Hello,

We rent welding cells to small steel fabricators and repair them ourselves, on the customer's floor with hand tools and at our own cost. We need a six-axis collaborative robot arm that carries a welding torch beside people, with no fence. We would take 400 a year.

The arm must carry 8 kg and reach 1,567 mm from the shoulder axis to the wrist centre. It should turn at least 300° on its base and move the tool at 1 m/s at full reach. It must notice a steady push of 50 N half a metre from a main axis. People will also lean on the torch with 200 N on top of the payload: the arm may give way, but nothing may break. If the base overruns its limit at full speed, we want to replace a small part, not half the arm. ISO 10218-1 applies. We move the arms by trolley, so please aim for 44 kg.

Expect spatter, grinding dust and water jets: IP65, 0 to 45 °C. No cables outside except the torch's own hoses. A badly placed earth clamp must not send welding current through the arm. Its status must show from all sides, and welders teach it by hand at the torch.

Our stands have four M10 bolts on a 194 mm circle and two 8 mm pins 172 mm apart. Torches fit ISO 9409-1-50-4-M6 and need 24 V for their sensors. Hose holders use two M8 screws 45 mm apart, at two places on the arm. The cabinet supplies 48 V and at most 1,500 W through an M23 plug, and CAN with two stop channels through an M12 plug.

We can pay €14,000 an arm without the cabinet. The maker is a precision machine shop with €90,000 for tooling and four fitters.

Regards,
Head of fleet service

## Design

**What 8 kg at full reach asks of each joint**

I split the reach into an 885 mm upper arm and a 675 mm forearm, with the wrist centre 150 mm to one side: √(1,560² + 150²) = 1,567 mm. The tool face lies 200 mm beyond J5.

Stretched out level, the payload alone loads J2 with 8 × 9.81 × 1.76 = 138 N m. With the links' own weight I estimate 397 N m at J2, 127 at J3, 26 at J4 and 19 at J5. I rate each joint at no more than three quarters of motor torque times ratio:

- J2: 4 N m × 160 × 0.75 = 480, rated 450 N m.
- J1 and J3: 2 × 120 × 0.75 = 180, rated 170 and 150.
- J4: 0.64 × 120 × 0.75 = 58, rated 55.
- J5: 0.32 × 1.5 × 100 × 0.75 = 36, rated 30.
- J6: 0.25 × 100 × 0.75 = 19, rated 12, which holds 8 kg 150 mm off its axis.

J5 sets how far a torch may stick out: (30 − 19) / 78.5 = 0.14 m from the tool face to the payload's centre.

**A wrist carried on one side**

A fork would put the 122 mm wrist body between two prongs, with J5's drive in one and a second bearing in the other. The crossed roller bearing in J5's gear takes tilting moment by itself, so one side is enough. The price is load on J4: a payload at the tool face can hang √(150² + 200²) = 250 mm off its axis, which makes 20 N m and is well within the rating.

J5's motor lies in the forearm, 180 mm away, and drives through a toothed belt. A motor on the axis, even one as short as J6's, would push J5's drive board 18 mm deeper into the forearm.

**Every wire through the middle of a joint**

Housed gearmotors are cheaper, but their cables would have to pass round each joint. I use hollow strain wave gears and, on every joint but J5, frameless motors round hollow shafts. A tube in each joint, fixed to its output and 15 mm in bore on J1 to J3 and 8 mm on the others, carries the wires. They are tied near the axis at both ends, so they mostly twist.

At 48 V, 1,500 W means 31 A, so two AWG12 wires per pole run as far as J3. Each joint has its own drive board, so no motor lead has to cross a joint. Spring-applied brakes hold at least 1.5 times the worst weight: on J2, 4 × 160 = 640 N m against 596.

**Feeling 25 N m in a 450 N m joint**

A push of 50 N at 0.5 m is 25 N m. Motor current would have to show that through the friction of the gear. On J1 to J3 the output flange is therefore a torque sensor, turned and milled from 7075-T6. Twenty spokes, 17.6 mm deep, carry the tilt but give way to torque. Torque shears the 0.8 mm panels between them, and four of these panels carry strain gauges. J4 to J6 are read from motor current, which saves three sensors per arm and serves the price.

**Stopping a runaway base**

I estimate 58 kg m² about J1 with the arm stretched. At 120°/s that is ½ × 58 × 2.09² = 127 J. A fixed stop that gave 2 mm would see 127 / 0.002 = 64 kN on average, more than the roughly 45 kN that an 8 mm hardened dowel bears.

So a steel tooth on the gear strikes a dog that slides in the base against a urethane buffer. Over about 20 mm the mean force is 6 kN, and I estimate a peak of 12 kN. After such a hit the buffer is changed, for which the base must be unbolted from J1. The two 8° teeth meet 172° from the middle, which leaves ±170° of travel.

J2, J3 and J5 have padded teeth in grooves, which bear the drives' peak torque. J4 and J6 have no hard stop and rely on their turn counts.

**Links at 400 a year**

Thirteen pieces, six links and seven covers, are sand cast in A356. Even at €15,000 each, thirteen die-casting dies would cost €195,000. Milling the upper arm from solid would start from a block of about 80 kg. Sand casting also allows closed, cored links with walls of 4 to 5 mm, which the mass target needs. The upper arm's J2 and J3 seats are milled in one set-up, which keeps the axes parallel.

Shafts, housings and flanges are turned, which suits the maker. Plates, brackets and the cable tray are laser cut. The polycarbonate light ring is the only moulded piece; it encircles the forearm joint, so it shows from most sides, and it also seats J4's seal.

**Spatter, water and stray current**

Links run 1 mm apart with a lip seal behind each gap. Covers squeeze 1 mm NBR gaskets to 0.8 mm.

The nose and tool flange are bare metal and will touch live work. A 5 mm phenolic disc, collared bushes round the hub bolts and a ceramic dowel part them from the arm. The nose also carries two teaching buttons and a 24 V socket, fed by a board behind the tool flange.

**What is bought**

Gears, bearings, motors, brakes, code rings, seals, the belt and the sockets are bought. J1 and J3 share gear and motor, and J1 to J3 share ball bearings and drive boards, so the service vans carry fewer spares.

**Building and repairing it**

Each joint but J5 is built, wired and run in on the bench; J5 gets its motor, belt and board in the forearm. The J1 and J2 units go into the shoulder, and the base is bolted on from below. The upper arm's harness is tied to its tray, slid in and plugged. The J4 and J5 units go into the forearm, which is bolted to the elbow before J3 goes in. The wrist, J6 and the nose follow, and the covers close last.

The same openings serve repairs. Drive boards and brakes come off from behind. The lamp board and gauge boards encircle an axis, so changing one means parting that joint. The lamp board also lies behind the glued light ring, and a gauge board is glued and soldered in, so it is changed with its torque sensor.

**Check against the brief**

- Payload 8 kg: met by estimate at every joint while it is held at the tool face, with its centre on J6's axis; J2 is tightest, at 397 of 450 N m. At 140 mm beyond the face J5 has no reserve, so the finished wrist must be weighed first. How hard the arm may accelerate the load is still to be worked out.
- Reach: met, 1,567 mm.
- Base turn: met, 340°.
- 1 m/s: met. It needs 1 / 1.567 rad/s = 37°/s; J1 and J2 reach an estimated 67°/s or more at rated torque.
- 50 N push: to be tested. Warming up may drift the reading by an estimated 11 N m of the 25, so a correction for temperature has to be worked out before release.
- 200 N lean: to be tested. J2 would need 397 + 200 × 1.76 = 749 N m against a peak of 550, so the arm gives way. J1's bearing then passes its running limit, by estimate within its static one, which the gear maker must confirm.
- Base overrun: to be tested on a prototype. A full-speed hit on J2, J3 or J5 means a repair: will you bear that, or must those stops slide too?
- ISO 10218-1: to be tested. Stop channels, gauge bridges and position readings are doubled for it. Work without a fence isn't shown yet: the speed at which a blow stays within the limits for people must be worked out and measured, and may lie below 1 m/s.
- Mass 44 kg: missed. The pieces add up to an estimated 50 kg with wires. The loads set the gears and motors, and the walls are already thin, so I need the buyer's answer before release: can your trolley, and the lift from it onto the stand, take 50 kg?
- IP65 and 0 to 45 °C: to be tested.
- No outside cables: met.
- Welding current: insulated by layout; to be tested.
- Status from all sides: missed. The elbow hides the light ring from straight behind. Before release, a second lamp must be sealed into the elbow cap, which faces that way, and light with the ring; a mock-up must show that no blind side is left. Its feed has still to be worked out, as the ring takes the only lamp plug on J3's board, and so has a lead that lets the cap come off. The model still lacks this second lamp.
- Hand teaching at the torch: to be tested.
- 24 V at the tool: met, fused at 0.5 A.
- Stand, tool face, hose holders and plugs: met, with M10 holes on 194 mm, pin holes 172 mm apart, four M6 on 50 mm, M8 pairs 45 mm apart on two pads, and M23 and M12 sockets.
- 48 V, 1,500 W: to be tested. The motors' ratings add up to 1,900 W, so I have the controller slow a move before the arm draws more than 31 A: 31 × 48 = 1,488 W.
- Hand-tool repair: to be tested; the code rings need a pin key, so one is packed with each arm.
- €14,000 and €90,000: not costed; both need quotes. Sand casting, shared joint parts and only three torque sensors serve them.
- Four fitters: not timed; a trial build must show whether they manage 400 arms a year. Bench-built joints serve this.

Thin casting walls may hide small voids, so the first casting from each pattern is X-rayed before it is machined.

design.py (build123d, millimetres) builds the pieces and their assembly, and ends with product, the parts list, where each made piece names the folder of its shop programs. Its other words: bodies: what moves as one, the first standing still; joins: how the copies of a body hold; joints: a tree, each at 0 in the pose drawn; couples: gears, screws, belts and cables; order: each copy with the way it comes from, and how far; show: about six seconds of the product at work; stands: false if it is held, hung or bolted down; mounted: what a wall, door or bench holds; yearly: how many are made in a year; spec: the ratings, loads, sizes and flows of such a product; drives: what moves each axis; tools: tool points with their payload; harnesses: wires and cables with their ends, holds and runs, cut to length; tolerances: datums, sizes and fits that matter, by piece. Part 1 of 4:

FILE: design.py
import math
from dataclasses import dataclass
from functools import cache

from build123d import *


# ---------------------------------------------------------------- axes and pose
SHOULDER_HEIGHT, UPPER_ARM, FOREARM, TOOL_FACE = 298, 885, 675, 200
WRIST_OFFSET = 150  # from J4 sideways to J6
TURN, LEAN, RISE = 20, 25, 23.5  # the base against the arm's plane; upper arm back from upright; forearm above level
SEAM = 1  # running gap between two links
J1_SEAM, J2_SEAM, J3_SEAM, J4_SEAM, J5_SEAM, J6_SEAM = 137, -112, -104, 118, 70, -104  # end of the link that houses the drive

# The frames of the upper arm, elbow and forearm have X along the link, the others Z; all but the base's have Y along J2.
BASE = Rot(0, 0, TURN)
SHOULDER = Pos(0, 0, SHOULDER_HEIGHT)
ARM = SHOULDER * Rot(0, -90 - LEAN, 0)
ELBOW = Pos((ARM * Pos(UPPER_ARM, 0, 0)).position) * Rot(0, -RISE, 0)
WRIST = Pos((ELBOW * Pos(FOREARM, WRIST_OFFSET, 0)).position)

# ---------------------------------------------------------------- outer shapes
FOOT, FOOT_CLIP, FOOT_HEIGHT, FOOT_EDGE, FOOT_BOLT_CIRCLE, COLUMN_R = 190, 38, 16, 2, 194, 85
SHOULDER_R, SHOULDER_TOP, SHOULDER_FLARE, J2_HUB_R = 107, 99, (-145, -55), 95
ELBOW_R, J3_HUB_R, J4_HUB_R, J5_HUB_R = 96, 80, 67, 56
WRIST_R, WRIST_TOP, NOSE_R = 61, 110, 53

ARM_PLAN = [(0, 96), (90, 92), (200, 79), (350, 69), (500, 64), (650, 63), (790, 66), (UPPER_ARM, 69)]  # x, half width
ARM_RINGS = [(-120, -171, 0.16, 0), (-127, -178, 0.64, 0), (-145, -193, 0.9, 4), (-173, -215, 1, 15),
             (-200, -236, 0.92, 25), (-221, -252, 0.62, 31), (-227, -256, 0.16, 34)]  # y at J2, y at J3, share of the width, shortening
J3_HUB = [(J3_SEAM - SEAM, J3_HUB_R, 0), (-135, 77, 0), (-172, 72, 4), (-200, 69, 11), (-222, 65, 19)]  # y, radius, set-back
ARM_CROWN = [(125, -233), (0, -219), (-100, -186)]  # the outer face dips towards the lower end: x, y

FOREARM_ROWS = [(J4_SEAM, -65, 65, 65), (170, -60, 60, 60), (230, -55, 55, 55), (300, -46, 54, 51), (370, -37, 53, 49), (440, -29, 54, 47),
                (510, -15, 57, 45), (580, 3, 61, 41), (650, 22, 64, 35)]  # x, near y, far y, half height
PADDLE_PLAN = [(470, 38), (520, 47), (575, 55), (625, 58), (FOREARM, J5_HUB_R)]  # x, half width
PADDLE_RINGS = [(J5_SEAM, J5_SEAM, 0.05), (46, 57, 0.35), (21, 43, 0.68), (-4, 30, 0.94), (-28, 17, 1)]  # y at each end, share of the length
SIDE_COVER_RINGS = [(0, 0, 0), (7, 8, 1.5), (13, 16, 5), (18, 23, 14), (21, 27, 30)]  # height at each end, inset
DRAFT = math.tan(math.radians(1.5))
THICK_WALL, ARM_WALL, THIN_WALL = 5, 4.5, 4  # cast walls: base, joints' seats and upper arm cover; upper arm; the rest

# ---------------------------------------------------------------- standard sizes
PITCH = {3: 0.5, 4: 0.7, 5: 0.8, 6: 1, 8: 1.25, 10: 1.5, 12: 0.75, 16: 1.5}  # ISO 261; M12 and M16 are the fine threads of panel fittings
CLEAR = {3: 3.4, 4: 4.5, 5: 5.5, 6: 6.6, 8: 9, 10: 11}  # ISO 273, medium
HEAD = {3: 5.5, 4: 7, 5: 8.5, 6: 10, 8: 13, 10: 16}  # ISO 4762
FIT, LEAD_IN, WASHER = 0.04, 0.4, 0.5  # play taken off each pilot; chamfer on turned edges; ISO 7089 M3
CLOSE_FIT, MILLED_FIT = 0.01, 0.14  # play taken off what centres a wave generator or a code ring; off flats and the widest pilots
JOURNAL_FIT, CAM_PRESS, TUBE_PRESS = 0.006, 0.025, 0.04  # k5 under a bearing; a shaft over its wave generator's bore; a cable tube's seat under size
DOWEL_PRESS, SEAL_PRESS = 0.02, 0.3  # a dowel reamer is so much under size, a lip seal's rubber case so much over


@dataclass(frozen=True)
class Family:
    """What the joints of one motor diameter share. A joint's z runs from the casting's mounting face towards its output."""
    name: str
    stator: tuple  # outside, bore, length of the end turns
    rotor_bore: float
    can: tuple  # motor housing: outside, pilot, circle of the rear screws
    bearing: tuple  # number, bore, outside, width
    shaft: tuple  # bore, driving diameter, across its flats, nose, circlip groove, circlip thickness
    seals: tuple  # outside of the shaft seal, of the nose seal, their width
    brake: tuple  # outside, screw circle
    code_rings: tuple  # outside of the rotor's ring, of the output's
    tube: tuple  # outside, bore
    tube_bearing: tuple  # number, bore, outside, width
    dowel: tuple  # diameter, length
    ledge: float  # of the casting that houses the joint
    web: float  # of the casting that it drives
    board: float

    track = property(lambda f: f.bearing[1] + 3)  # the shaft under its seal, and the shoulders on both sides of the front bearing


@dataclass(frozen=True)
class Stop:
    """The block on a gear's outer ring, whose tooth ends the joint's travel."""
    r: float
    width: float  # of the block, and of the sleeve on its tooth
    tooth: tuple  # across, along its way, height
    groove: tuple  # in the driven casting: circle, width
    dowel: tuple  # diameter, length


@dataclass(frozen=True)
class Gear:
    """A hollow silk-hat strain wave gear with its crossed roller bearing, to catalogue sizes. The cam's hub and flatted H6 bore, the two holding holes,
    the stop's dowel hole and the seal's lead-in are made to order; the cam is drawn round and the splines without teeth"""
    size: int
    family: Family
    d: float
    spline_d: float
    pitch_d: float
    widths: tuple  # flexspline's brim, bearing's outer ring, circular spline
    outer: tuple  # bolt circle, count, bolt length
    inner: tuple
    bolt: int
    seal: tuple  # of the seam, a thin lip seal made to order: outside, width
    hub: tuple  # output hub: outside, height, bolt circle, bolt, count, bolt length, spigot
    rim: float  # of the output flange, under its bolts
    guide: float = 0  # length of the spigot with its nose, which centres the driven link before dowel and seal meet
    stop: Stop = None
    panels: tuple = ()  # the torque sensor: circle of its spokes and shear panels, a spoke's thickness, the radius at its roots

    ring_top = property(lambda g: FLANGE + g.widths[0] + g.widths[1])
    spline_top = property(lambda g: g.ring_top + 1 + g.widths[2])
    face = property(lambda g: g.spline_top + g.hub[1])
    race_d = property(lambda g: g.spline_d + 2)
    flange_d = property(lambda g: g.spline_d + 3)
    stop_height = property(lambda g: STOP_EAR + g.bolt + 0.5)
    groove_depth = property(lambda g: g.stop.tooth[2] - 0.5)
    cam_seat = property(lambda g: g.ring_top - CAM_HUB)
    cam_top = property(lambda g: g.spline_top - 3)
    hold_seat = property(lambda g: g.ring_top if g.bolt == 3 else FLANGE + HOLD_SEAT)


LARGE = Family("Large", stator=(94, 58, 6), rotor_bore=40, can=(108, 116, 101), bearing=(6805, 25, 37, 7), shaft=(18, 24, 22.5, 22, 21, 1.2), seals=(35, 28, 4),
               brake=(83.5, 76), code_rings=(46, 28), tube=(17, 15), tube_bearing=(6703, 17, 23, 4), dowel=(5, 16), ledge=12, web=14, board=112)
SMALL = Family("Small", stator=(50, 31, 4.5), rotor_bore=22, can=(64, 68, 57), bearing=(6803, 17, 26, 5), shaft=(11, 16, 14.5, 14, 13.4, 1), seals=(26, 20, 3),
               brake=(48, 42), code_rings=(34, 20), tube=(10, 8), tube_bearing=(6700, 10, 15, 4), dowel=(3, 10), ledge=9, web=10, board=67)
SIZE_40 = Gear(40, LARGE, 170, 135, 102, (4, 29, 17), outer=(158, 12, 50), inner=(122, 16, 35), bolt=6, seal=(178, 5), hub=(88, 23, 72, 8, 12, 30, 36), rim=9,
               guide=9, stop=Stop(77, 15, tooth=(12, 22, 16), groove=(154, 16), dowel=(10, 16)), panels=(99, 2, 1.7))
SIZE_32 = Gear(32, LARGE, 142, 110, 81, (3.6, 23.4, 14), outer=(132, 12, 45), inner=(100, 16, 30), bolt=5, seal=(148, 5), hub=(68, 23, 54, 8, 8, 30, 36), rim=9,
               guide=9, stop=Stop(64, 13, tooth=(10, 14, 11), groove=(128, 14), dowel=(8, 14)), panels=(79, 3, 2.2))
SIZE_25 = Gear(25, SMALL, 110, 85, 64, (3.3, 19.7, 10), outer=(102, 12, 40), inner=(77, 16, 25), bolt=4, seal=(118, 4), hub=(58, 12, 48, 5, 8, 20, 36), rim=7, guide=7)
SIZE_20 = Gear(20, SMALL, 90, 70, 51, (3, 17.5, 7.5), outer=(84, 12, 35), inner=(62, 16, 16), bolt=3, seal=(98, 4), hub=(47, 9, 38, 4, 6, 20, 30), rim=4.5,
               guide=7, stop=Stop(41, 8, tooth=(6, 8, 8), groove=(81, 10), dowel=(4, 10)))
SIZE_17 = Gear(17, SMALL, 80, 60, 43, (3, 16, 6.5), outer=(74, 12, 35), inner=(54, 16, 16), bolt=3, seal=(88, 4), hub=SIZE_20.hub, rim=4.5)
STACK = {SIZE_40: 37, SIZE_32: 18, SIZE_25: 20, SIZE_17: 8}  # motor laminations, stacked to order
SKIRT_BORE = {SIZE_40: 180, SIZE_32: 150, SIZE_25: 116, SIZE_20: 100, SIZE_17: 96}  # of the casting's skirt round each gear
FLANGE, FRONT_WALL, PILOT, REAR_FLANGE, BRAKE, STANDOFF, BOARD = 7, 3, 5, 5, 15, 30, 1.6  # along every joint
HOLD_SEAT, O_RING, O_RING_GROOVE = 20, 1.5, (2, 1.15)  # grip of the gear's two holding screws; cord; width and depth
STANDOFF_ANGLES, REAR_SCREW_ANGLES, BRAKE_SCREW_ANGLES, LEAD_ANGLE, BRAKE_LEAD_ANGLE = (0, 120, 240), (90, 210, 330), (100, 220, 340), 45, 70
LEAD_NOTCH = 10  # for the motor's leads
BOARD_ROOM = 1.5  # from the edge of J4's board to the raw land under the forearm's hatch
CAM_HUB, BEARING_PLATE, BEARING_RIM, BEARING_PROUD = 6, 1.5, 6.5, 0.2  # the front bearing is fixed both ways, by the cam's hub and by a screwed plate
SPRING_ROOM = 0.7  # behind the rear bearing, which floats
CODE_HUB, CODE_LIP, CODE_RING, CODE_GAP, TUBE_PITCH = 4.5, 0.5, 3, 2, 0.5  # the code rings' hubs, their gap to the board, and the cable tube's fine thread
KEY_HOLE, KEY_WALL = 1.5, 1  # the output code rings' holes for a pin key, and the wall between them and the thread
SPOKE, SPOKE_RELIEF, SPOKE_ANGLES = 18, 0.4, range(19, 72, 13)  # the torque sensors' spokes: top, gap over the gear, places in each quarter
PANEL_WIDTH, PANEL_WEB, SENSOR_PLUG_ANGLE = 9.4, 0.8, 135  # the panels between them lie at half their depth, where tilting doesn't stretch them
GAUGE_SEAT, GAUGE_BOARD_SEAT, GAUGE_BOARD_WIDTH, GAUGE_ANGLE, GAUGE_LEADS = (SPOKE + SPOKE_RELIEF + PANEL_WEB) / 2, SPOKE + 1, 11, 9, 3.6
# Molex Mega-Fit on the large drive board: x, y, degrees. Between In and On, 6.5 stay free for the On plug's latch
POWER_SOCKETS, POWER_SOCKET_PEGS = {"Motor": (30, -21, -90), "In": (1, 25.5, 0), "On": (1, 44.5, 0)}, 21.74
STOP_EAR, STOP_MARGIN, STOP_ROOT = 5, 0.25, 0.5  # the stop block under its two bolts; degrees that the groove runs past each limit; radius at a sleeved tooth's root
STRIKER_ANGLE, STRIKER_HEIGHT, STRIKER_ROOT = 8, 7, 1  # J1's bare tooth, and the like one on the dog that it strikes
DOG_LENGTH, DOG_CORNER, DOG_PLAY, DOG_KEEPERS = 38, 3, 0.2, (-8, 8)  # the keepers are two screw heads beside the dog, in degrees
DOG_TRACK_R, DOG_TRACK_WIDTH, DOG_TRACK_ANGLE, DOG_TRACK_FLOOR = 77, 26, 150, 8  # the undercut in the base in which it slides
DOG_BUFFER, DOG_PRELOAD = 14, 0.3  # the width of its two buffers, which have room to swell inward
SEAT_LEAD_IN, LIP_LEAD_IN, GUIDE_PLAY = (0.6, 30), (2, 20), 0.4  # a seam seal's seat: width, degrees; the ring under its lip: length, degrees; off the spigot's nose
INSULATOR, INSULATED_WEB, INSULATING_BUSH = 5, 6, (5.4, 9, 1.5)  # between J6 and the nose; the bolts' bushes: sleeve, collar, its height
BRACKET_SHEET, BRACKET_WIDTH, BRACKET_HEIGHT, BRACKET_GAP, BRACKET_TAPE = 1.5, 7, 15, 3.5, 0.6  # cable brackets
TRAY_SHEET, TRAY_WIDTH, TRAY_HEIGHT, TRAY_Y = 1, 54, 9, -192  # the cable tray in the upper arm
TRAY_END, TRAY_SCREW, TRAY_PLUGS, TRAY_FORK = 50, 56, 100, 195  # from J2 and from J3: its end, its screw, the plug pairs, the trunk's first tie
TRAY_LANES, PLUG_TIE, EDGE_TIE, TRUNK_TIES, TIE_SLOT, TIE_BRIDGE = {"power": -14, "signals": 4, "sensor": 17}, 30, 42, 6, (6, 2.5), 5  # each pair's place across, and from it to its ties

BELT_PITCH, BELT_WIDTH, BELT_CENTRES, MOTOR_TEETH, GEAR_TEETH, BELT_Y, BELT_PLAY = 3, 6, 180, 24, 36, 31, 0.5  # HTD 450-3M drive of J5
J5_MOTOR, J5_MOTOR_FACE, J5_MOTOR_SCREWS, J5_MOTOR_PILOT, J5_MOTOR_SHAFT = (52, 52), 20, 40, 22, 8  # diameter and length; y of its face
MOTOR_PLATE, MOTOR_PLATE_SCREWS, TIE_HOLE = 3, [(-33, 0), (38, 21), (38, -21)], (26, 21)
J5_MOTOR_X, J5_DECK = FOREARM - BELT_CENTRES, J5_MOTOR_FACE + MOTOR_PLATE

COVER_CORNER = (35, 50)  # radius and degrees of the arm covers' two corners
GASKET, GASKET_GAP, LAND, COVER_SEAT, COVER_RECESS, COVER_BOSS = 1, 0.8, 5, 4, 8, 12
SPOT_FACE, SPOT_FACE_Z, CAP_RIM = 11, 8, 1.5  # on the shoulder cap: where its counterbores start, and the height of its upright rim
PAD_PLACES, PAD, PAD_HOLES, PAD_HEIGHT, PAD_SLOPE = (175, 716), (80, 34), 45, 4, 22  # accessory pads on the upper arm
PAD_EDGE, PAD_BLEND, PAD_FALLS = 2, 3, (6, 10)  # their radii; how far the arm's face falls away at each, 50 from its middle
EYE_X, EYE_D, EYE_TOP, EYE_BLEND = 80, 30, 82, 3  # the elbow's two bosses
LUG, LUG_R, LUG_ANGLE = (9, 11), 86, 68  # its two lugs at the J3 seam
RING_R, RING_START, RING_WALL, ELBOW_FACE, LAMP_BOARD = 68, 99, 2.5, 102, (96, 128)
LAMP_SCREWS, LAMP_PLUG, RING_PILOT_R = 118, (0, 55), RING_R - RING_WALL - 0.15
NOSE_END, NOSE_BORE, NOSE_LID, NOSE_LID_SCREWS = -190, 72, (96, 5), 85
LID_O_RING, LID_RECESS, LID_POCKET = 74, 2.4, (36, 6)
NOSE_LEDGE, NOSE_POCKET_R, NOSE_POCKET_WIDTH, NOSE_POCKET_ANGLE, NOSE_POCKET_Z = 5, 48, 40, 40, (-171, -141)  # its wall is hollowed round the gear and between the panels
NOSE_PANEL, NOSE_CORNER, NOSE_PANEL_Z, NOSE_FLAT, NOSE_WINDOW, BUTTON_HEIGHTS, SOCKET_HEIGHT = 52, 5.5, -156, 43, (24, 38), (8, -11), 4
TOOL_BOSS, TOOL_RECESS, TOOL_CIRCLE = 63, (31.5, 6), 50  # ISO 9409-1-50-4-M6
TOOL_BOARD, TOOL_BOARD_SCREWS, TOOL_SPACER = 66, 57, 4
BOX_WIDTH, BOX_TOP, BOX_FACE, BOX_Z, BOX_WINDOW, BOX_CORNER, BOX_PLATE = 104, 68, 97, 40, (76, 32), 7, (96, 48, 3)  # connector box behind the column
MAIN_SOCKET_FLANGE, MAIN_SOCKET_CIRCLE = 28, 32  # M23 square flange
M12_MALE, M12_FEMALE = (12, 8.4), (15, 11)  # barrel and bore to IEC 61076-2-101: the M12 x 1 lies outside the male shell and inside the female
MAIN_SOCKET_X, SIGNAL_SOCKET_X, BATTERY_X, SOCKET_NUT = -25, 1, 26, (19, 3)  # the nut across its flats, and its height
FLOOR_MOUTH, FLOOR_PLATE, FLOOR_RECESS = 132, (154, 2), 6
BASE_WEB, BASE_PAD = 16, 112  # the web under J1 bears the whole arm's tilt, and is faced flat past the sensor lead's hole and the earth screws


def polar(d, angles):
    return [(d / 2 * math.cos(math.radians(a)), d / 2 * math.sin(math.radians(a))) for a in angles]


def circle_of(d, count, start=0.5):
    """Evenly spaced points, the first so many pitches from X."""
    return polar(d, [360 * (k + start) / count for k in range(count)])


def mirrored(*points):
    return [(x, side * y) for x, y in points for side in ((1, -1) if y else (1,))]


def side_plane(a, b):
    """The plane through two points (x, y) that stands square to a link's XY plane and faces -Y."""
    along = (Vector(b) - Vector(a)).normalized()
    return Plane(a, x_dir=along, z_dir=Vector(along.Y, -along.X, 0) * along.X)


def facing(origin, z_dir, x_dir=(1, 0, 0)):
    return Location(Plane(origin, x_dir=x_dir, z_dir=z_dir))


LINKS = {"base": BASE, "shoulder": SHOULDER, "upper arm": ARM, "elbow": ELBOW, "forearm": ELBOW, "wrist": WRIST, "nose": WRIST}


@dataclass(frozen=True, eq=False)
class Joint:
    name: str
    gear: Gear
    housing: str  # the link that holds the motor
    output: str
    seam: Location  # the housing's end face, z towards the output
    sink: float  # of the mounting face below it
    way: int  # 1 if a positive move turns the output about +z
    limits: tuple  # degrees from the pose as drawn
    ratio: int
    rating: tuple  # rated and peak N m, degrees a second
    belted: bool = False
    insulated: bool = False
    dogged: bool = False  # its stop strikes a sliding dog, and not the ends of a groove

    stopped = property(lambda j: bool(j.gear.stop))
    grooved = property(lambda j: j.stopped and not j.dogged)
    hub_seat = property(lambda j: j.gear.face + INSULATOR * j.insulated)
    web = property(lambda j: INSULATED_WEB if j.insulated else BASE_WEB if j.output == "base" else j.gear.family.web)
    pad = property(lambda j: BASE_PAD if j.output == "base" else j.gear.hub[0] + 1)
    at = property(lambda j: j.seam * Pos(0, 0, -j.sink))
    step = property(lambda j: j.gear.ring_top + j.gear.bolt + 1.5 + STOP_EAR * j.stopped + STRIKER_HEIGHT * j.dogged)  # the driven casting clears the bolt heads up to here
    seal_top = property(lambda j: max(j.sink + SEAM + 1 + j.gear.seal[1], j.gear.ring_top - 1))
    seal_mouth = property(lambda j: j.seal_top - j.gear.seal[1] - 1)

    def within(self, link):
        return LINKS[link].inverse() * self.at

    @property
    def stop_track(self):
        """The middle of the groove in the driven casting; the stop's tooth stands on +x as drawn."""
        low, high = sorted(-self.way * limit for limit in self.limits)
        stop = self.gear.stop
        past = STOP_MARGIN + math.degrees((stop.tooth[1] - stop.tooth[0]) / 2 / stop.r)
        return Edge.make_three_point_arc(*polar(stop.groove[0], (low - past, (low + high) / 2, high + past)))


# A continuous rating is at most three quarters of motor torque times ratio, and within the gear's limit for average torque; the speed is that without load,
# which the drives reach by field weakening: at rated torque the axes turn at 56 to 75% of it, and 37 degrees a second move the tool at 1 m/s
J3_NOW, J5_NOW = RISE - LEAN, 90 + RISE  # from the forearm square to the upper arm; from the straight wrist
J1 = Joint("J1", SIZE_32, "shoulder", "base", facing((0, 0, J1_SEAM), (0, 0, -1)), 3, 1, (-170 - 90 + TURN, 170 - 90 + TURN), 120, (170, 300, 120), dogged=True)
J2 = Joint("J2", SIZE_40, "shoulder", "upper arm", ARM * facing((0, J2_SEAM, 0), (0, -1, 0)), 33, -1, (-90 + LEAN, 155 + LEAN), 160, (450, 550, 120))
J3 = Joint("J3", SIZE_32, "elbow", "upper arm", ARM * facing((UPPER_ARM, J3_SEAM, 0), (0, -1, 0)), 26, 1, (-180 + J3_NOW, 155 + J3_NOW), 120, (150, 220, 150))
J4 = Joint("J4", SIZE_25, "forearm", "elbow", ELBOW * facing((J4_SEAM, 0, 0), (-1, 0, 0), (0, 0, 1)), 23, 1, (-170, 170), 120, (55, 110, 200))
J5 = Joint("J5", SIZE_20, "forearm", "wrist", ELBOW * facing((FOREARM, J5_SEAM, 0), (0, 1, 0)), 12, 1, (-120 - J5_NOW, 120 - J5_NOW), 100, (30, 60, 200), belted=True)
J6 = Joint("J6", SIZE_17, "wrist", "nose", WRIST * facing((0, 0, J6_SEAM), (0, 0, -1), (-1, 0, 0)), 20, 1, (-360, 360), 100, (12, 30, 250), insulated=True)
JOINTS = [J1, J2, J3, J4, J5, J6]
DOG = J1.within("base") * Rot(0, 0, 180 - sum(J1.limits) / 2) * Pos(0, 0, J1.hub_seat) * Rot(180, 0, 0)  # on the floor of the dog's track, opposite the middle of J1's travel
DOG_TRACK_HEIGHT, DOG_INSIDE = J1.hub_seat - J1.step, (J1.gear.flange_d + 3) / 2
# Where the notches on the housing and on the driven link stand as drawn
ZERO_MARKS = {J1: (0, 90 - TURN), J2: (90 - LEAN, 90), J3: (J3_NOW - 90, -90), J4: (-90, -90), J5: (-90, J5_NOW - 90), J6: (90, 90)}


# ================================================================ features
@dataclass
class Holes:
    """Like holes that go down from the XY plane of `at`; kind is drill, tap, ream or flat."""
    at: Location
    points: list
    kind: str
    d: float
    depth: float
    blind: bool = False

    def cutters(self):
        steps = [(self.d, self.depth)]
        if self.blind:
            steps.append((self.d - PITCH[self.d], self.depth + 3 * PITCH[self.d]) if self.kind == "tap" else (round(self.d - 0.2, 1), self.depth + 1))
        return [self.at * Pos(x, y, -depth) * Solid.make_cylinder(d / 2, depth) for x, y in self.points for d, depth in steps]


def drill(patterns):
    add([cutter for holes in patterns for cutter in holes.cutters()], mode=Mode.SUBTRACT)


def stepped(start, *steps):
    """Points (r, z) along a row of steps (diameter, z at which it ends)."""
    ends = [start, *(z for _, z in steps)]
    return [(d / 2, z) for k, (d, _) in enumerate(steps) for z in ends[k:k + 2]]


def chamfered(profile, size):
    """An anticlockwise profile with its square outside corners broken."""
    out = []
    for a, b, c in zip(profile[-1:] + profile, profile, profile[1:] + profile[:1]):
        u, v = Vector(a) - Vector(b), Vector(c) - Vector(b)
        cut = min(size, 0.4 * u.length, 0.4 * v.length)
        square = cut and b[0] and abs(u.dot(v)) < 1e-6 and u.cross(v).Z < 0
        out += [tuple(Vector(b) + w.normalized() * cut)[:2] for w in (u, v)] if square else [b]
    return out


def half_section(outside, inside=None, edge=0, at=Location()):
    """The sketch to revolve between two rows of points (r, z), each with z rising."""
    inside = inside or [(0, outside[0][1]), (0, outside[-1][1])]
    return at * Face(Wire.make_polygon([(r, 0, z) for r, z in chamfered(outside + inside[::-1], edge)]))


def ring_section(bore, outside, z0, z1, edge=0):
    return half_section(stepped(z0, (outside, z1)), stepped(z0, (bore, z1)), edge)


def round_body(outside, at):
    return Solid.revolve(half_section(outside, at=at), 360, at.z_axis)


def posts(at, points, d, depth):
    return Holes(at, points, "flat", d, depth).cutters()


def sector(r0, r1, a0, a1):
    """A part of a flat ring, between two angles."""
    inner, outer = (Edge.make_three_point_arc(*polar(2 * r, (a0, (a0 + a1) / 2, a1))) for r in (r0, r1))
    return Face(Wire([outer, Edge.make_line(outer @ 1, inner @ 1), inner.reversed(), Edge.make_line(inner @ 0, outer @ 0)]))


def seat_lead_in(r, mouth, way=1):
    """The cone (r, z) that leads a seam seal into its seat."""
    width, angle = SEAT_LEAD_IN
    return [(r + width, mouth), (r, mouth + way * width / math.tan(math.radians(angle)))]


def flatted(d, across, z):
    """The section of a shaft with two flats."""
    with BuildSketch(Plane.XY.offset(z)) as section:
        Circle(d / 2)
        Rectangle(across, d + 1, mode=Mode.INTERSECT)
    return section.sketch


# ================================================================ outer bodies; with a wall, the room inside them
def oblong(plan, y0, y1):
    """A flat outline with round ends through rows (x, half width), slanting from y0 at the first row to y1 at the last."""
    (x0, r0), (x1, r1) = plan[0], plan[-1]
    length = math.hypot(x1 - x0, y1 - y0)
    side = [((x - x0) * length / (x1 - x0), half) for x, half in plan]
    flank = lambda way: Edge.make_spline([Vector(x, way * h) for x, h in side], [Vector(length, 0)] * 2, parameters=[round(x / length, 6) for x, _ in side], scale=False)
    return side_plane((x0, y0), (x1, y1)) * Wire([flank(-1), Edge.make_three_point_arc((length, -r1), (length + r1, 0), (length, r1)),
                                                  flank(1), Edge.make_three_point_arc((0, r0), (-r0, 0), (0, -r0))])


def oval(x, y0, y1, half, fullness):
    """A closed section across X; fullness 2 is an ellipse."""
    bulge = lambda v: math.copysign(abs(v) ** (2 / fullness), v)
    turns = [k * math.pi / 12 for k in range(24)]
    return Wire([Edge.make_spline([Vector(x, (y0 + y1) / 2 + (y1 - y0) / 2 * bulge(math.cos(t)), half * bulge(math.sin(t))) for t in turns], periodic=True, parameters=list(range(25)))])


def blended(a, b, radius):
    """Two bodies as one, with a fillet where they meet."""
    whole = a.fuse(b).solid()
    return whole.fillet(radius, new_edges(a, b, combined=whole)) if radius else whole


@cache
def shoulder_body(wall=0):
    neck, belly, (z0, z1), foot = COLUMN_R - wall, SHOULDER_R - wall, SHOULDER_FLARE, J1_SEAM - SHOULDER_HEIGHT
    with BuildPart() as upright:
        with BuildSketch(Plane.YZ):
            with BuildLine():
                Polyline((0, SHOULDER_TOP - wall), (0, foot), (neck, foot), (neck, z0))
                Spline((neck, z0), (belly, z1), tangents=[(0, 1), (0, 1)])
                Line((belly, z1), (belly, 0))
                Bezier((belly, 0), (belly, SHOULDER_TOP - wall), (0, SHOULDER_TOP - wall), weights=[1, math.sqrt(0.5), 1])  # a quarter of an ellipse
            make_face()
        revolve()
    with BuildPart() as drum:
        with BuildSketch(Plane.XZ.rotated((0, -90, 0))):
            Circle(J2_HUB_R - wall)
        extrude(amount=-J2_SEAM)
    return blended(upright.part, drum.part, 12)


def arm_ring(y0, y1, share, less, wall=0):
    return oblong([(x * (1 - less / UPPER_ARM), (half - wall) * share) for x, half in ARM_PLAN], y0, y1)


@cache
def arm_body(wall=0):
    (a0, a1), (m0, m1), (b0, b1) = (ring[:2] for ring in ARM_RINGS[::3])
    drawn_in = lambda y, a, m, b: y - wall * (y - m) / (a - m if y > m else m - b)
    beam = Solid.make_loft([arm_ring(drawn_in(y0, a0, m0, b0), drawn_in(y1, a1, m1, b1), share, less, wall) for y0, y1, share, less in ARM_RINGS])
    with BuildPart() as lower_hub:
        with BuildSketch(Plane.XZ.offset(SEAM - J2_SEAM)):
            Circle(J2_HUB_R - wall)
        extrude(amount=J2_SEAM - m0)
    with BuildPart() as upper_hub:
        for y, radius, back in J3_HUB:
            with BuildSketch(Plane((UPPER_ARM - back, y, 0), x_dir=(-1, 0, 0), z_dir=(0, -1, 0))):
                Circle(radius - wall)
        loft()
    with BuildPart() as body:
        add(beam)
        add([lower_hub.part, upper_hub.part])
        with BuildSketch():
            with BuildLine():
                crown = ThreePointArc([(x, y + wall) for x, y in ARM_CROWN])
                Polyline(crown @ 0, crown @ 0 - (0, 20), crown @ 1 - (0, 60), crown @ 1)
            make_face()
        extrude(amount=100, both=True, mode=Mode.SUBTRACT)
    return body.part


@cache
def elbow_body(wall=0):
    with BuildPart() as ball:
        with BuildSketch() as half:
            Circle(ELBOW_R - wall)
            Rectangle(2 * (J3_HUB_R - wall), -J3_SEAM, align=(Align.CENTER, Align.MAX))
            split(bisect_by=Plane.YZ)
            fillet(half.vertices().filter_by(lambda v: v.X > 1 and J3_SEAM + 1 < v.Y < -1), 100)
        revolve(axis=Axis.Y)
    with BuildPart() as neck:
        with BuildSketch(Plane.YZ):
            Circle(J4_HUB_R - wall)
        extrude(amount=ELBOW_FACE)
    return blended(ball.part, neck.part, 25)


def paddle_ring(y0, y1, share, inset):
    return oblong([(FOREARM - (FOREARM - x) * share, J5_HUB_R - (J5_HUB_R - half) * share - inset) for x, half in PADDLE_PLAN], y1 + (y0 - y1) * share, y1)


@cache
def forearm_tube(wall=0):
    return Solid.make_loft([oval(x, y0 + wall, y1 - wall, half - wall, 2 + max(x - 300, 0) / 1000) for x, y0, y1, half in FOREARM_ROWS])


@cache
def forearm_body(wall=0):
    paddle = Solid.make_loft([paddle_ring(y0 - wall * (share < 1), y1 - wall * (share < 1), share, wall) for y0, y1, share in PADDLE_RINGS])
    return blended(forearm_tube(wall), paddle, 0 if wall else 4)


@cache
def side_cover_body(wall=0):
    (y0, y1, _), (top0, top1, _) = PADDLE_RINGS[-1], SIDE_COVER_RINGS[-1]
    slant = (y1 - y0) / (FOREARM - PADDLE_PLAN[0][0])
    return Solid.make_loft([Pos(slant * h0, 0) * paddle_ring(y0 - h0 * (1 - wall / top0), y1 - h1 * (1 - wall / top1), 1, wall + inset * (1 - wall / PADDLE_PLAN[0][1]))
                            for h0, h1, inset in SIDE_COVER_RINGS])


@cache
def wrist_body(wall=0):
    r = WRIST_R - wall
    with BuildPart() as upright:
        with BuildSketch(Plane.YZ):
            with BuildLine():
                Polyline((0, WRIST_TOP - wall), (0, J6_SEAM), (NOSE_R - wall, J6_SEAM))
                Spline((NOSE_R - wall, J6_SEAM), (r, 0), tangents=[(0, 1), (0, 1)])
                Line((r, 0), (r, WRIST_TOP - WRIST_R))
                CenterArc((0, WRIST_TOP - WRIST_R), r, 0, 90)
            make_face()
        revolve()
    with BuildPart() as collar:
        with BuildSketch(Plane.XZ.rotated((0, -90, 0))):
            Circle(J5_HUB_R - wall)
        extrude(amount=WRIST_OFFSET - J5_SEAM - SEAM)
    return blended(upright.part, collar.part, 14)


# ================================================================ covers and their seats
@dataclass(frozen=True, eq=False)
class Cover:
    """A cover is what lies of its link's body above a slanted seat, from x = start on."""
    link: str
    body: object
    wall: float
    seat: Plane
    start: float
    screws: list
    window: list  # the opening under it: rows (x, half width)
    straight: float = 200  # half the length of its first edge, between the round corners
    recess: float = COVER_RECESS
    spot_faced: bool = False
    rim: float = 0  # a shallow dome ends upright for so much, and not in a feather edge

    def plan(self, lift, back):
        radius, turn = COVER_CORNER
        with BuildSketch(self.seat.offset(lift)) as plan:
            with BuildLine():
                corner = CenterArc((self.start + radius, -self.straight), radius + back, 180, turn)
                flank = PolarLine(corner @ 1, 500, turn - 90)
                mirror(about=Plane.XZ)
                for end in (corner @ 0, flank @ 1):
                    Line(end, (end.X, -end.Y))
            make_face()
        return plan.sketch.wire()

    def above(self, lift, back=0, draft=0):
        return Solid.make_loft([self.plan(lift, back), self.plan(lift + 200, back - 200 * draft)], ruled=True)

    def opening(self, lift=0):
        (x, r), flat = self.window[0], Plane.XZ.location.inverse()
        outline = flat * oblong(self.window, 0, 0) if len(self.window) > 1 else Pos(x, 0) * Wire.make_circle(r)
        return self.seat.offset(lift) * Face(outline)


class Hatch(Cover):
    """A cover between two straight steps, each as far from the seat's origin."""

    def plan(self, lift, back):
        return self.seat.offset(lift) * Wire.make_rect(2 * (back - self.start), 2 * self.straight)


def cap_seat(normal, x_dir, distance):
    return Plane((0, 0, 0), x_dir=x_dir, z_dir=normal).offset(distance)


SIDE_SEAT = side_plane((PADDLE_PLAN[0][0], PADDLE_RINGS[-1][0]), (FOREARM, PADDLE_RINGS[-1][1]))
COVERS = {
    "Lower arm cover": Cover("upper arm", arm_body, THIN_WALL, side_plane((102, -224), (-96, -166)), 0, mirrored((29, 48), (107, 82), (176, 42)), [(82, 56), (100, 68)], 36),
    "Upper arm cover": Cover("upper arm", arm_body, THICK_WALL, side_plane((787, -249), (940, -178)), 0, mirrored((26, 33), (82, 59), (138, 40)), [(70, 41), (90, 42.5), (119, 35)], 20),
    "Wrist side cover": Cover("forearm", side_cover_body, THIN_WALL, SIDE_SEAT, -45, mirrored((1, 32), (103, 48.5), (210, 50), (260, 0)), [(2, 29), (105, 45), (210, 46)], recess=11),
    "Forearm hatch": Hatch("forearm", forearm_tube, THIN_WALL, Plane((243, 39, 0), x_dir=(1, 0, 0), z_dir=(0, 1, 0)), -48, mirrored((-39, 30), (39, 22)), [(-14, 22), (14, 22)]),  # over J4's board
    "Shoulder cap": Cover("shoulder", shoulder_body, THIN_WALL, cap_seat((0, 5, 3), (0, -3, 5), 60), -150, [(x - 6, y) for x, y in circle_of(146, 6)], [(-6, 70)], spot_faced=True, rim=CAP_RIM),
    "Elbow cap": Cover("elbow", elbow_body, THIN_WALL, cap_seat((-5, 3, 0), (0, 0, 1), 56), -150, circle_of(137, 6, 0), [(0, 67)]),
    "Wrist cap": Cover("wrist", wrist_body, THIN_WALL, Plane((0, 55, -48), x_dir=(0, -3, 10), z_dir=(0, 10, 3)), 0, mirrored((14, 17), (72, 44), (136, 32)), [(58, 32), (108, 38)]),
}


def cover_land(cover):
    """What stays of the wall under a cover: a land round the opening and a boss at each screw."""
    land = cover.above(-LAND, LAND) - Solid.extrude(cover.opening(-LAND), cover.seat.z_dir * 200)
    return [*land.solids(), *posts(cover.seat.offset(10).location, cover.screws, COVER_BOSS, 24)]


def cover_window(cover, height=8):
    return Solid.extrude(cover.opening(-LAND - 1), cover.seat.z_dir * (LAND + height))


def cover_taps(cover):
    return Holes(cover.seat.location, cover.screws, "tap", 4, 9, blind=True)


def cover_holes(cover):
    return [Holes(Pos(0, 0, COVER_SEAT), cover.screws, "drill", CLEAR[4], COVER_SEAT), Holes(Pos(0, 0, COVER_SEAT + 30), cover.screws, "flat", cover.recess, 30)]


def cover_shapes(cover):
    """The cover's dome and the hollow in it, standing on z = 0."""
    flat = cover.seat.offset(GASKET_GAP).location.inverse()
    dome = flat * (cover.body() & cover.above(GASKET_GAP + cover.rim, -GASKET_GAP, DRAFT)).solid()
    if cover.rim:
        dome += Solid.extrude(dome.faces().sort_by(Axis.Z)[0], (0, 0, -cover.rim))
    hollow = cover.body(cover.wall) & cover.above(GASKET_GAP, -cover.wall)
    foot = SPOT_FACE / 2 + cover.wall if cover.spot_faced else cover.recess / 2 + 2.5
    bosses = [Solid.make_cone(foot, foot + 4, 80, Plane((x, y, -8))) for x, y in cover.screws]
    return dome, (flat * hollow.solid()).cut(*bosses).solids().sort_by(SortBy.VOLUME)[-1]


def make_cover(name):
    cover = COVERS[name]
    dome, hollow = cover_shapes(cover)
    with BuildPart() as cap:
        add(dome)
        add(hollow, mode=Mode.SUBTRACT)
        if cover.spot_faced:
            with BuildSketch(Plane.XY.offset(SPOT_FACE_Z)), Locations(cover.screws):
                Circle(SPOT_FACE / 2)
            extrude(amount=30, mode=Mode.SUBTRACT)
        drill(cover_holes(cover))
    return cap.part


def make_gasket(name):
    cover = COVERS[name]
    outline = cover_shapes(cover)[0].faces().filter_by(Plane.XY).sort_by(Axis.Z)[0]
    with BuildPart() as gasket:
        with BuildSketch():
            add(outline)
            with BuildSketch(mode=Mode.SUBTRACT):
                add(cover.seat.location.inverse() * cover.opening())
                with Locations(cover.screws):
                    Circle(COVER_BOSS / 2, mode=Mode.SUBTRACT)
            with Locations(cover.screws):
                Circle(CLEAR[4] / 2, mode=Mode.SUBTRACT)
        extrude(amount=GASKET, dir=(0, 0, 1))
    return gasket.part


# ================================================================ joint seats in the castings
def housing_bore(joint):
    gear, family = joint.gear, joint.gear.family
    return [(family.can[1] / 2, -family.ledge - 1), (family.can[1] / 2, -0.5), (family.can[1] / 2 + 0.5, 0), *stepped(0, (SKIRT_BORE[gear], joint.sink + 1))]


def housing_ledge(joint, radius):
    return round_body(stepped(-joint.gear.family.ledge, (2 * radius, joint.sink + 1)), joint.within(joint.housing))


def housing_holes(joint):
    gear = joint.gear
    return [Holes(joint.within(joint.housing), circle_of(*gear.outer[:2]), "tap", gear.bolt, gear.family.ledge)]


def output_bore(joint):
    gear, spigot, seat = joint.gear, joint.gear.hub[6] / 2, joint.hub_seat
    mouth, throat = seat_lead_in(gear.seal[0] / 2, joint.seal_mouth)
    return [(mouth[0], joint.sink), mouth, *stepped(throat[1], (gear.seal[0], joint.seal_top), (gear.d + 2, joint.step), (gear.flange_d + 3, seat)),
            (spigot + 0.5, seat), (spigot, seat + 0.5), (spigot, seat + joint.web + 1)]


def output_cup(joint, radius, solid=False, stock=0):
    """The metal round an output seat: a plate across the hub, a cup over the flange and a pad under the bolt heads."""
    gear, back = joint.gear, joint.hub_seat + joint.web
    ledge = THICK_WALL + (gear.groove_depth if joint.grooved else 3 if joint.dogged else 10)
    walls = [(2 * radius, back - 2)] if solid else [(2 * radius, joint.step + ledge), (gear.flange_d + 17, back - 2)]
    return round_body(stepped(joint.sink, *walls, (joint.pad, back + stock)), joint.within(joint.output))


def hub_back(joint):
    """The face under the hub's bolt heads, in the driven link."""
    return joint.within(joint.output) * Pos(0, 0, joint.hub_seat + joint.web)


def earth_point(joint):
    """The base has one screw for the supply's earth and one for the arm's."""
    return polar(joint.gear.inner[0], [-90, 180] if joint is J1 else [-90])


def earth_boss(joint, stock):
    """Faced with the hub's pad, so that the ring terminal lies on bright metal."""
    return posts(hub_back(joint) * Pos(0, 0, stock), earth_point(joint), 9.5, 6)


def stop_groove(joint):
    with BuildSketch(joint.within(joint.output) * Pos(0, 0, joint.step)) as groove:
        SlotArc(joint.stop_track, joint.gear.stop.groove[1])
    return groove.sketch


def dog_track():
    with BuildSketch() as track:
        SlotArc(Edge.make_three_point_arc(*polar(2 * DOG_TRACK_R - DOG_TRACK_WIDTH, (-DOG_TRACK_ANGLE / 2, 0, DOG_TRACK_ANGLE / 2))), DOG_TRACK_WIDTH)
    return track.sketch


def dog_keepers():
    return Holes(DOG, polar(2 * DOG_INSIDE - HEAD[3], DOG_KEEPERS), "tap", 3, 7, blind=True)


def hub_holes(joint, at, depth):
    _, _, circle, bolt, count, _, _ = joint.gear.hub
    return [Holes(at, circle_of(circle, count), "drill", INSULATING_BUSH[0] + 0.3 if joint.insulated else CLEAR[bolt], depth), Holes(at, polar(circle, [0]), "ream", joint.gear.family.dowel[0], depth)]


def output_holes(joint):
    gear, seat = joint.gear, joint.within(joint.output) * Pos(0, 0, joint.hub_seat) * Rot(180, 0, 0)
    holes = hub_holes(joint, seat, joint.web)
    if gear.panels:
        holes.append(Holes(seat, polar(gear.panels[0], [-SENSOR_PLUG_ANGLE]), "drill", 13, joint.web))
    if joint in (J1, J2):
        holes.append(Holes(hub_back(joint), earth_point(joint), "tap", 4, 9, blind=True))
    return holes


def zero_mark(joint, link, radius, seam=SEAM):
    """The notch at a seam by which the joint's zero is found."""
    face = Pos(0, 0, joint.sink) if link == joint.housing else Pos(0, 0, joint.sink + seam) * Rot(180, 0, 0)
    return Holes(joint.within(link) * Rot(0, 0, ZERO_MARKS[joint][link == joint.output]) * face, [(radius + 0.5, 0)], "flat", 3, 4)


# ================================================================ castings
BOX = facing((0, BOX_FACE, BOX_Z), (0, 1, 0))
FLOOR = facing((0, 0, FLOOR_RECESS), (0, 0, -1))
BOX_SCREWS, FLOOR_SCREWS = mirrored((-43, 19), (43, 19)), circle_of(143, 6)


def base_outside(stock=0):
    with BuildPart() as base:
        for z in (-stock, FOOT_HEIGHT):
            with BuildSketch(Plane.XY.offset(z)) as foot:
                Rectangle(FOOT - 2 * DRAFT * z, FOOT - 2 * DRAFT * z)
                chamfer(foot.vertices(), FOOT_CLIP)
                fillet(foot.vertices(), 4)
        loft(ruled=True)
        fillet(base.edges().group_by(Axis.Z)[-1], FOOT_EDGE)
        for z in (-stock, BOX_TOP):
            with BuildSketch(Plane.XY.offset(z)):
                RectangleRounded(BOX_WIDTH + 6 - 2 * DRAFT * z, BOX_FACE + 3.5 - DRAFT * z, 5, align=(Align.CENTER, Align.MIN))
        loft(ruled=True)
        with BuildSketch(Plane.XZ):
            with BuildLine():
                root = RadiusArc((COLUMN_R + 7.5, FOOT_HEIGHT - 0.1), (COLUMN_R + 2, FOOT_HEIGHT + 6.3), 6.6)
                Polyline(root @ 1, (COLUMN_R - 0.2, J1_SEAM - SEAM + stock), (0, J1_SEAM - SEAM + stock), (0, 1), (COLUMN_R + 7.5, 1), root @ 0)
            make_face()
        revolve()
    return base.part


def base_room(stock=0):
    with BuildPart() as room:
        revolve(half_section([*stepped(-1, (FLOOR_MOUTH, FOOT_HEIGHT + 3)), (COLUMN_R + 2 - THICK_WALL, FOOT_HEIGHT + 3), (COLUMN_R - THICK_WALL, J1_SEAM - 10)]))
        with BuildSketch(Plane(BOX).offset(-7)):
            RectangleRounded(BOX_WINDOW[0] + 2, BOX_WINDOW[1] + 2, BOX_CORNER)
        extrude(amount=-30)
        add(output_cup(J1, COLUMN_R, stock=stock), mode=Mode.SUBTRACT)
        bed = DOG * Pos(0, 0, -DOG_TRACK_FLOOR) * sector(DOG_INSIDE, COLUMN_R, -DOG_TRACK_ANGLE / 2 - 22, DOG_TRACK_ANGLE / 2 + 22)
        extrude(bed, amount=DOG_TRACK_FLOOR + DOG_TRACK_HEIGHT, dir=(0, 0, 1), mode=Mode.SUBTRACT)
    return room.part


def base_holes():
    top, bolts = Pos(0, 0, FOOT_HEIGHT), circle_of(FOOT_BOLT_CIRCLE, 4)
    return [*output_holes(J1), dog_keepers(), zero_mark(J1, "base", COLUMN_R),
            Holes(top * Pos(0, 0, 4), bolts, "flat", 18, 10), Holes(top * Pos(0, 0, -6), bolts, "drill", CLEAR[10], FOOT_HEIGHT - 6),
            Holes(Rot(180, 0, 0), polar(2 * COLUMN_R + 2, [0, 180]), "ream", 8, 8, blind=True),
            Holes(FLOOR, FLOOR_SCREWS, "tap", 4, 8.5, blind=True), Holes(BOX, BOX_SCREWS, "tap", 4, 9.5, blind=True)]


def make_base():
    with BuildPart() as base:
        add(base_outside())
        add(base_room(), mode=Mode.SUBTRACT)
        add(round_body(output_bore(J1), J1.within("base")), mode=Mode.SUBTRACT)
        extrude(DOG * dog_track(), amount=DOG_TRACK_HEIGHT, dir=(0, 0, 1), mode=Mode.SUBTRACT)
        add(posts(Pos(0, 0, FLOOR_RECESS), [(0, 0)], FLOOR_PLATE[0] + 1, FLOOR_RECESS), mode=Mode.SUBTRACT)
        split(bisect_by=Plane(BOX), keep=Keep.BOTTOM)
        with BuildSketch(Plane(BOX)):
            RectangleRounded(*BOX_WINDOW, BOX_CORNER)
        extrude(amount=-8, mode=Mode.SUBTRACT)
        drill(base_holes())
    return base.part


def shoulder_room():
    cap = COVERS["Shoulder cap"]
    with BuildPart() as room:
        add(shoulder_body(THIN_WALL))
        add(cover_window(cap))
        add([housing_ledge(J1, COLUMN_R), housing_ledge(J2, J2_HUB_R + 2), *cover_land(cap)], mode=Mode.SUBTRACT)
    return room.part


def shoulder_holes():
    return [*housing_holes(J1), *housing_holes(J2), cover_taps(COVERS["Shoulder cap"]), zero_mark(J1, "shoulder", COLUMN_R), zero_mark(J2, "shoulder", J2_HUB_R)]


def make_shoulder():
    with BuildPart() as shoulder:
        add(shoulder_body())
        add(COVERS["Shoulder cap"].above(0), mode=Mode.SUBTRACT)
        add(shoulder_room(), mode=Mode.SUBTRACT)
        add([round_body(housing_bore(joint), joint.within("shoulder")) for joint in (J1, J2)], mode=Mode.SUBTRACT)
        drill(shoulder_holes())
    return shoulder.part


ARM_FACE = side_plane((0, ARM_RINGS[-1][0]), (UPPER_ARM - ARM_RINGS[-1][3], ARM_RINGS[-1][1]))
PADS = [facing((x, round(ARM_FACE.from_local_coords((x, 0)).Y) - PAD_HEIGHT, 0), (0, -1, 0)) for x in PAD_PLACES]
PAD_SCREWS = mirrored((0, PAD_HOLES / 2))

GATE_PAD = facing((UPPER_ARM / 2, sum(ARM_RINGS[0][:2]) / 2 + 1, 0), (0, 1, 0))  # where the runner is milled off
ARM_COVERS = [COVERS["Lower arm cover"], COVERS["Upper arm cover"]]
TRAY, TRAY_SCREWS = facing((0, TRAY_Y, 0), (0, -1, 0)), [(TRAY_SCREW, 0), (UPPER_ARM - TRAY_SCREW, 0)]
TRAY_BAYS, TRUNK_PITCH = {J2: (TRAY_PLUGS, 1), J3: (UPPER_ARM - TRAY_PLUGS, -1)}, (UPPER_ARM - 2 * TRAY_FORK) / (TRUNK_TIES - 1)  # x of the plug pairs, and the way from their joint


def arm_pad(at, x, fall):
    """A pad, blended into a crowned foot that lies just under the arm's face."""
    with BuildPart() as pad:
        with BuildSketch():
            SlotOverall(*PAD, rotation=90)
        extrude(amount=-14, taper=-PAD_SLOPE)
        fillet(pad.edges().group_by(Axis.Z)[-1], PAD_EDGE)
    with BuildPart() as foot:
        with BuildSketch(Plane.YZ):
            with BuildLine():
                crown = Bezier((-50, -fall), (-25, fall / 4), (0, 0), (25, fall / 4), (50, -fall))
                Polyline(crown @ 0, (-50, -16), (50, -16), crown @ 1)
            make_face()
        extrude(amount=26, both=True)
    return blended(ARM_FACE * Pos(x, 0, -0.3) * foot.solid(), at * pad.solid(), PAD_BLEND)


def arm_outside():
    with BuildPart() as arm:
        add(arm_body())
        add(list(map(arm_pad, PADS, PAD_PLACES, PAD_FALLS)))
        add(round_body([(20, -4), (17, 0)], GATE_PAD))
    return arm.part


def arm_room(stock=0):
    with BuildPart() as room:
        add(arm_body(ARM_WALL))
        for cover in ARM_COVERS:
            add(cover_window(cover))
            add(cover_land(cover), mode=Mode.SUBTRACT)
        add([output_cup(J2, J2_HUB_R - 2, stock=stock), output_cup(J3, J3_HUB_R, solid=True, stock=stock), *earth_boss(J2, stock)], mode=Mode.SUBTRACT)
        add([boss for pad in PADS for boss in posts(pad, PAD_SCREWS, 18, 28)], mode=Mode.SUBTRACT)
        add([round_body([(6.5, -32), (4.75, stock)], TRAY * Pos(screw)) for screw in TRAY_SCREWS], mode=Mode.SUBTRACT)
    return room.part


def arm_holes():
    pads = [holes for pad in PADS for holes in (Holes(pad, PAD_SCREWS, "flat", 16, 4.5), Holes(pad * Pos(0, 0, -4.5), PAD_SCREWS, "tap", 8, 14, blind=True))]
    return [*output_holes(J2), *output_holes(J3), *map(cover_taps, ARM_COVERS), *pads, zero_mark(J2, "upper arm", J2_HUB_R), zero_mark(J3, "upper arm", J3_HUB_R),
            Holes(TRAY, TRAY_SCREWS, "tap", 4, 10.5, blind=True)]


def make_upper_arm():
    with BuildPart() as arm:
        add(arm_outside())
        add([cover.above(0) for cover in ARM_COVERS], mode=Mode.SUBTRACT)
        add(arm_room(), mode=Mode.SUBTRACT)
        add([round_body(output_bore(joint), joint.within("upper arm")) for joint in (J2, J3)], mode=Mode.SUBTRACT)
        for joint in (J2, J3):
            extrude(stop_groove(joint), amount=joint.gear.groove_depth, mode=Mode.SUBTRACT)
        drill(arm_holes())
    return arm.part


EYES = [facing((EYE_X, 0, side * EYE_TOP), (0, 0, side)) for side in (1, -1)]
LUGS = [facing((x, J3_SEAM + LUG[1] / 2 + 2, z), (0, 0, z)) for x, z in polar(2 * LUG_R, (LUG_ANGLE, -LUG_ANGLE))]
LAMP_SEAT = facing((ELBOW_FACE, 0, 0), (1, 0, 0), (0, 0, -1))


def elbow_outside():
    with BuildPart() as eye:
        Cone(EYE_D / 2 + 4, EYE_D / 2, 30, align=(Align.CENTER, Align.CENTER, Align.MAX))
        fillet(eye.edges().sort_by(Axis.Z)[-1], 4)
    with BuildPart() as lug:
        with BuildSketch():
            RectangleRounded(*LUG, 3)
        extrude(amount=-10, taper=-8)
        fillet(lug.edges().group_by(Axis.Z)[-1], 1.5)
    with BuildPart() as elbow:
        add(blended(elbow_body(), Compound([at * eye.solid() for at in EYES]), EYE_BLEND))
        with Locations(LUGS):
            add(lug.part)
    return elbow.part


def elbow_room(stock=0):
    cap = COVERS["Elbow cap"]
    with BuildPart() as room:
        add(elbow_body(THIN_WALL))
        add(cover_window(cap))
        add([housing_ledge(J3, J3_HUB_R + 5), output_cup(J4, J4_HUB_R + 5, stock=stock), *cover_land(cap)], mode=Mode.SUBTRACT)
        add([boss for eye in EYES for boss in posts(eye, [(0, 0)], 22, 26)], mode=Mode.SUBTRACT)
    return room.part


def elbow_holes():
    return [*housing_holes(J3), *output_holes(J4), cover_taps(COVERS["Elbow cap"]), *(Holes(eye, [(0, 0)], "tap", 8, 14, blind=True) for eye in EYES),
            Holes(LAMP_SEAT, circle_of(LAMP_SCREWS, 4), "tap", 3, 7, blind=True), Holes(LAMP_SEAT, [LAMP_PLUG], "drill", 13, 23),
            zero_mark(J3, "elbow", J3_HUB_R), zero_mark(J4, "elbow", J4_HUB_R, J4_SEAM - RING_START)]


def make_elbow():
    with BuildPart() as elbow:
        add(elbow_outside())
        add(COVERS["Elbow cap"].above(0), mode=Mode.SUBTRACT)
        add(elbow_room(), mode=Mode.SUBTRACT)
        add([round_body(housing_bore(J3), J3.within("elbow")), round_body(output_bore(J4), J4.within("elbow"))], mode=Mode.SUBTRACT)
        with BuildSketch(Plane(LAMP_SEAT)):  # the light ring's pilot
            Circle(RING_R + 2)
            Circle(RING_PILOT_R, mode=Mode.SUBTRACT)
        extrude(amount=RING_START - ELBOW_FACE, mode=Mode.SUBTRACT)
        drill(elbow_holes())
    return elbow.part


MOTOR_DECK = facing((J5_MOTOR_X, J5_DECK, 0), (0, -1, 0))
FOREARM_COVERS = [COVERS["Wrist side cover"], COVERS["Forearm hatch"]]


def forearm_room(stock=0):
    hatch = COVERS["Forearm hatch"]
    with BuildPart() as room:
        add(forearm_body(THIN_WALL))
        for cover in FOREARM_COVERS:
            add(cover_window(cover))
            add(cover_land(cover), mode=Mode.SUBTRACT)
        with BuildSketch(Plane.YZ.offset(hatch.seat.origin.X)):
            Circle(J4.gear.family.board / 2 + BOARD_ROOM)
        extrude(amount=hatch.start - 2 * LAND)
        add([housing_ledge(J4, J4_HUB_R), housing_ledge(J5, J5_HUB_R - 1)], mode=Mode.SUBTRACT)
        add(posts(MOTOR_DECK * Pos(0, 0, stock), MOTOR_PLATE_SCREWS, 9.5, 50), mode=Mode.SUBTRACT)
    return room.part


def forearm_holes():
    return [*housing_holes(J4), *housing_holes(J5), *map(cover_taps, FOREARM_COVERS), zero_mark(J4, "forearm", FOREARM_ROWS[0][3]), zero_mark(J5, "forearm", J5_HUB_R),
            Holes(MOTOR_DECK, MOTOR_PLATE_SCREWS, "tap", 4, 10.5, blind=True)]


def make_forearm():
    with BuildPart() as forearm:
        add(forearm_body())
        add(COVERS["Forearm hatch"].above(0), mode=Mode.SUBTRACT)
        add(forearm_room(), mode=Mode.SUBTRACT)
        add([round_body(housing_bore(joint), joint.within("forearm")) for joint in (J4, J5)], mode=Mode.SUBTRACT)
        drill(forearm_holes())
    return forearm.part


def wrist_room(stock=0):
    cap = COVERS["Wrist cap"]
    with BuildPart() as room:
        add(wrist_body(THIN_WALL))
        add(cover_window(cap))
        add([housing_ledge(J6, NOSE_R), output_cup(J5, J5_HUB_R - 1, stock=stock), *cover_land(cap)], mode=Mode.SUBTRACT)
    return room.part


def wrist_holes():
    return [*housing_holes(J6), *output_holes(J5), cover_taps(COVERS["Wrist cap"]), zero_mark(J5, "wrist", J5_HUB_R), zero_mark(J6, "wrist", NOSE_R)]


def make_wrist_body():
    with BuildPart() as wrist:
        add(wrist_body())
        add(COVERS["Wrist cap"].above(0), mode=Mode.SUBTRACT)
        add(wrist_room(), mode=Mode.SUBTRACT)
        add([round_body(housing_bore(J6), J6.within("wrist")), round_body(output_bore(J5), J5.within("wrist"))], mode=Mode.SUBTRACT)
        extrude(stop_groove(J5), amount=J5.gear.groove_depth, mode=Mode.SUBTRACT)
        drill(wrist_holes())
    return wrist.part


# ================================================================ light ring, nose and plates
def light_ring_profile():
    """A moulded channel, open towards the elbow, whose inner lip seats the J4 seal."""
    top, seat, draft = J4_SEAM - SEAM - RING_START, J4.gear.seal[0] / 2, 0.3
    lip = top - 1 - J4.gear.seal[1]
    return ([(RING_R, 0), (RING_R - draft, top - 1.5), (RING_R - draft - 1.5, top)],
            [(RING_R - RING_WALL, 0), (RING_R - RING_WALL - draft, top - RING_WALL - 0.6), (RING_R - RING_WALL - draft - 0.6, top - RING_WALL), (seat + RING_WALL, top - RING_WALL),
             (seat + RING_WALL - 0.2, lip - 2), (seat - 3, lip - 2), (seat - 2.9, lip), (seat - 0.03, lip), *seat_lead_in(seat + 0.03, top, -1)[::-1]])


def make_light_ring():
    with BuildPart() as ring:
        revolve(half_section(*light_ring_profile()))
    return ring.part


NOSE_WEB, LID_SEAT, NOSE_POCKETS = J6_SEAM + J6.sink - J6.hub_seat - J6.web, NOSE_END + NOSE_LID[1], (90, 270)
NOSE_SIDES = [facing((side * (NOSE_FLAT - GASKET_GAP), 0, NOSE_PANEL_Z), (side, 0, 0), (0, side, 0)) for side in (1, -1)]
PANEL_SCREWS, LID_SCREWS, LID_DOWEL = mirrored((-19, 20), (19, 20)), polar(NOSE_LID_SCREWS, (50, 90, 130, 230, 270, 310)), polar(NOSE_LID_SCREWS, [70])


def nose_profile():
    seat = [(r, J6_SEAM + J6.sink - (J6.hub_seat - NOSE_LEDGE if z == J6.step else z)) for r, z in output_bore(J6)[-2:0:-1]]
    return stepped(NOSE_END, (2 * NOSE_R, J6_SEAM - SEAM)), [*stepped(NOSE_END, (NOSE_LID[0], LID_SEAT), (NOSE_BORE, NOSE_WEB)), (J6.gear.hub[6] / 2, NOSE_WEB), *seat]


def nose_holes():
    lid = facing((0, 0, LID_SEAT), (0, 0, -1))
    return [*output_holes(J6), zero_mark(J6, "nose", NOSE_R), Holes(lid, LID_SCREWS, "tap", 4, 8.5, blind=True), Holes(lid, LID_DOWEL, "ream", 3 - DOWEL_PRESS, 6, blind=True),
            *(Holes(side, PANEL_SCREWS, "tap", 3, 6, blind=True) for side in NOSE_SIDES)]


def make_nose_sleeve():
    with BuildPart() as nose:
        revolve(half_section(*nose_profile(), LEAD_IN))
        with BuildSketch(*NOSE_SIDES):
            RectangleRounded(NOSE_PANEL, NOSE_PANEL, NOSE_CORNER)
        extrude(amount=NOSE_R, mode=Mode.SUBTRACT)
        with BuildSketch(*NOSE_SIDES):
            RectangleRounded(*NOSE_WINDOW, NOSE_CORNER)
        extrude(amount=-10, mode=Mode.SUBTRACT)
        with BuildSketch(Plane.XY.offset(NOSE_POCKET_Z[0])):
            for middle in NOSE_POCKETS:
                SlotArc(Edge.make_three_point_arc(*polar(2 * NOSE_POCKET_R - NOSE_POCKET_WIDTH, [middle + side * NOSE_POCKET_ANGLE / 2 for side in (-1, 0, 1)])), NOSE_POCKET_WIDTH)
        extrude(amount=NOSE_POCKET_Z[1] - NOSE_POCKET_Z[0], mode=Mode.SUBTRACT)
        drill(nose_holes())
    return nose.part


def insulator_profile():
    (hub, *_, spigot), top = J6.gear.hub, INSULATOR + INSULATED_WEB - 0.5
    return stepped(0, (hub + 3, INSULATOR), (spigot - FIT, top)), stepped(0, (spigot, 3.2), (spigot - 6, top))


def insulator_holes():
    return hub_holes(J6, Pos(0, 0, INSULATOR), INSULATOR)


def make_nose_insulator():
    """With the bolts' bushes and a ceramic dowel it parts the bare nose and flange from the arm's earth, so that no welding current finds a way through the arm"""
    with BuildPart() as disc:
        revolve(half_section(*insulator_profile(), LEAD_IN))
        drill(insulator_holes())
    return disc.part


def panel_holes(buttons):
    top, fittings = Pos(0, 0, NOSE_R - NOSE_FLAT), [(0, y) for y in (BUTTON_HEIGHTS if buttons else [SOCKET_HEIGHT])]
    return [Holes(top, PANEL_SCREWS, "flat", 6.5, 6.5), Holes(Pos(0, 0, 3.5), PANEL_SCREWS, "drill", CLEAR[3], 3.5),
            Holes(top, fittings, "flat", 16 if buttons else 23, 2), Holes(Pos(0, 0, 8), fittings, "tap", 12 if buttons else 16, 8)]
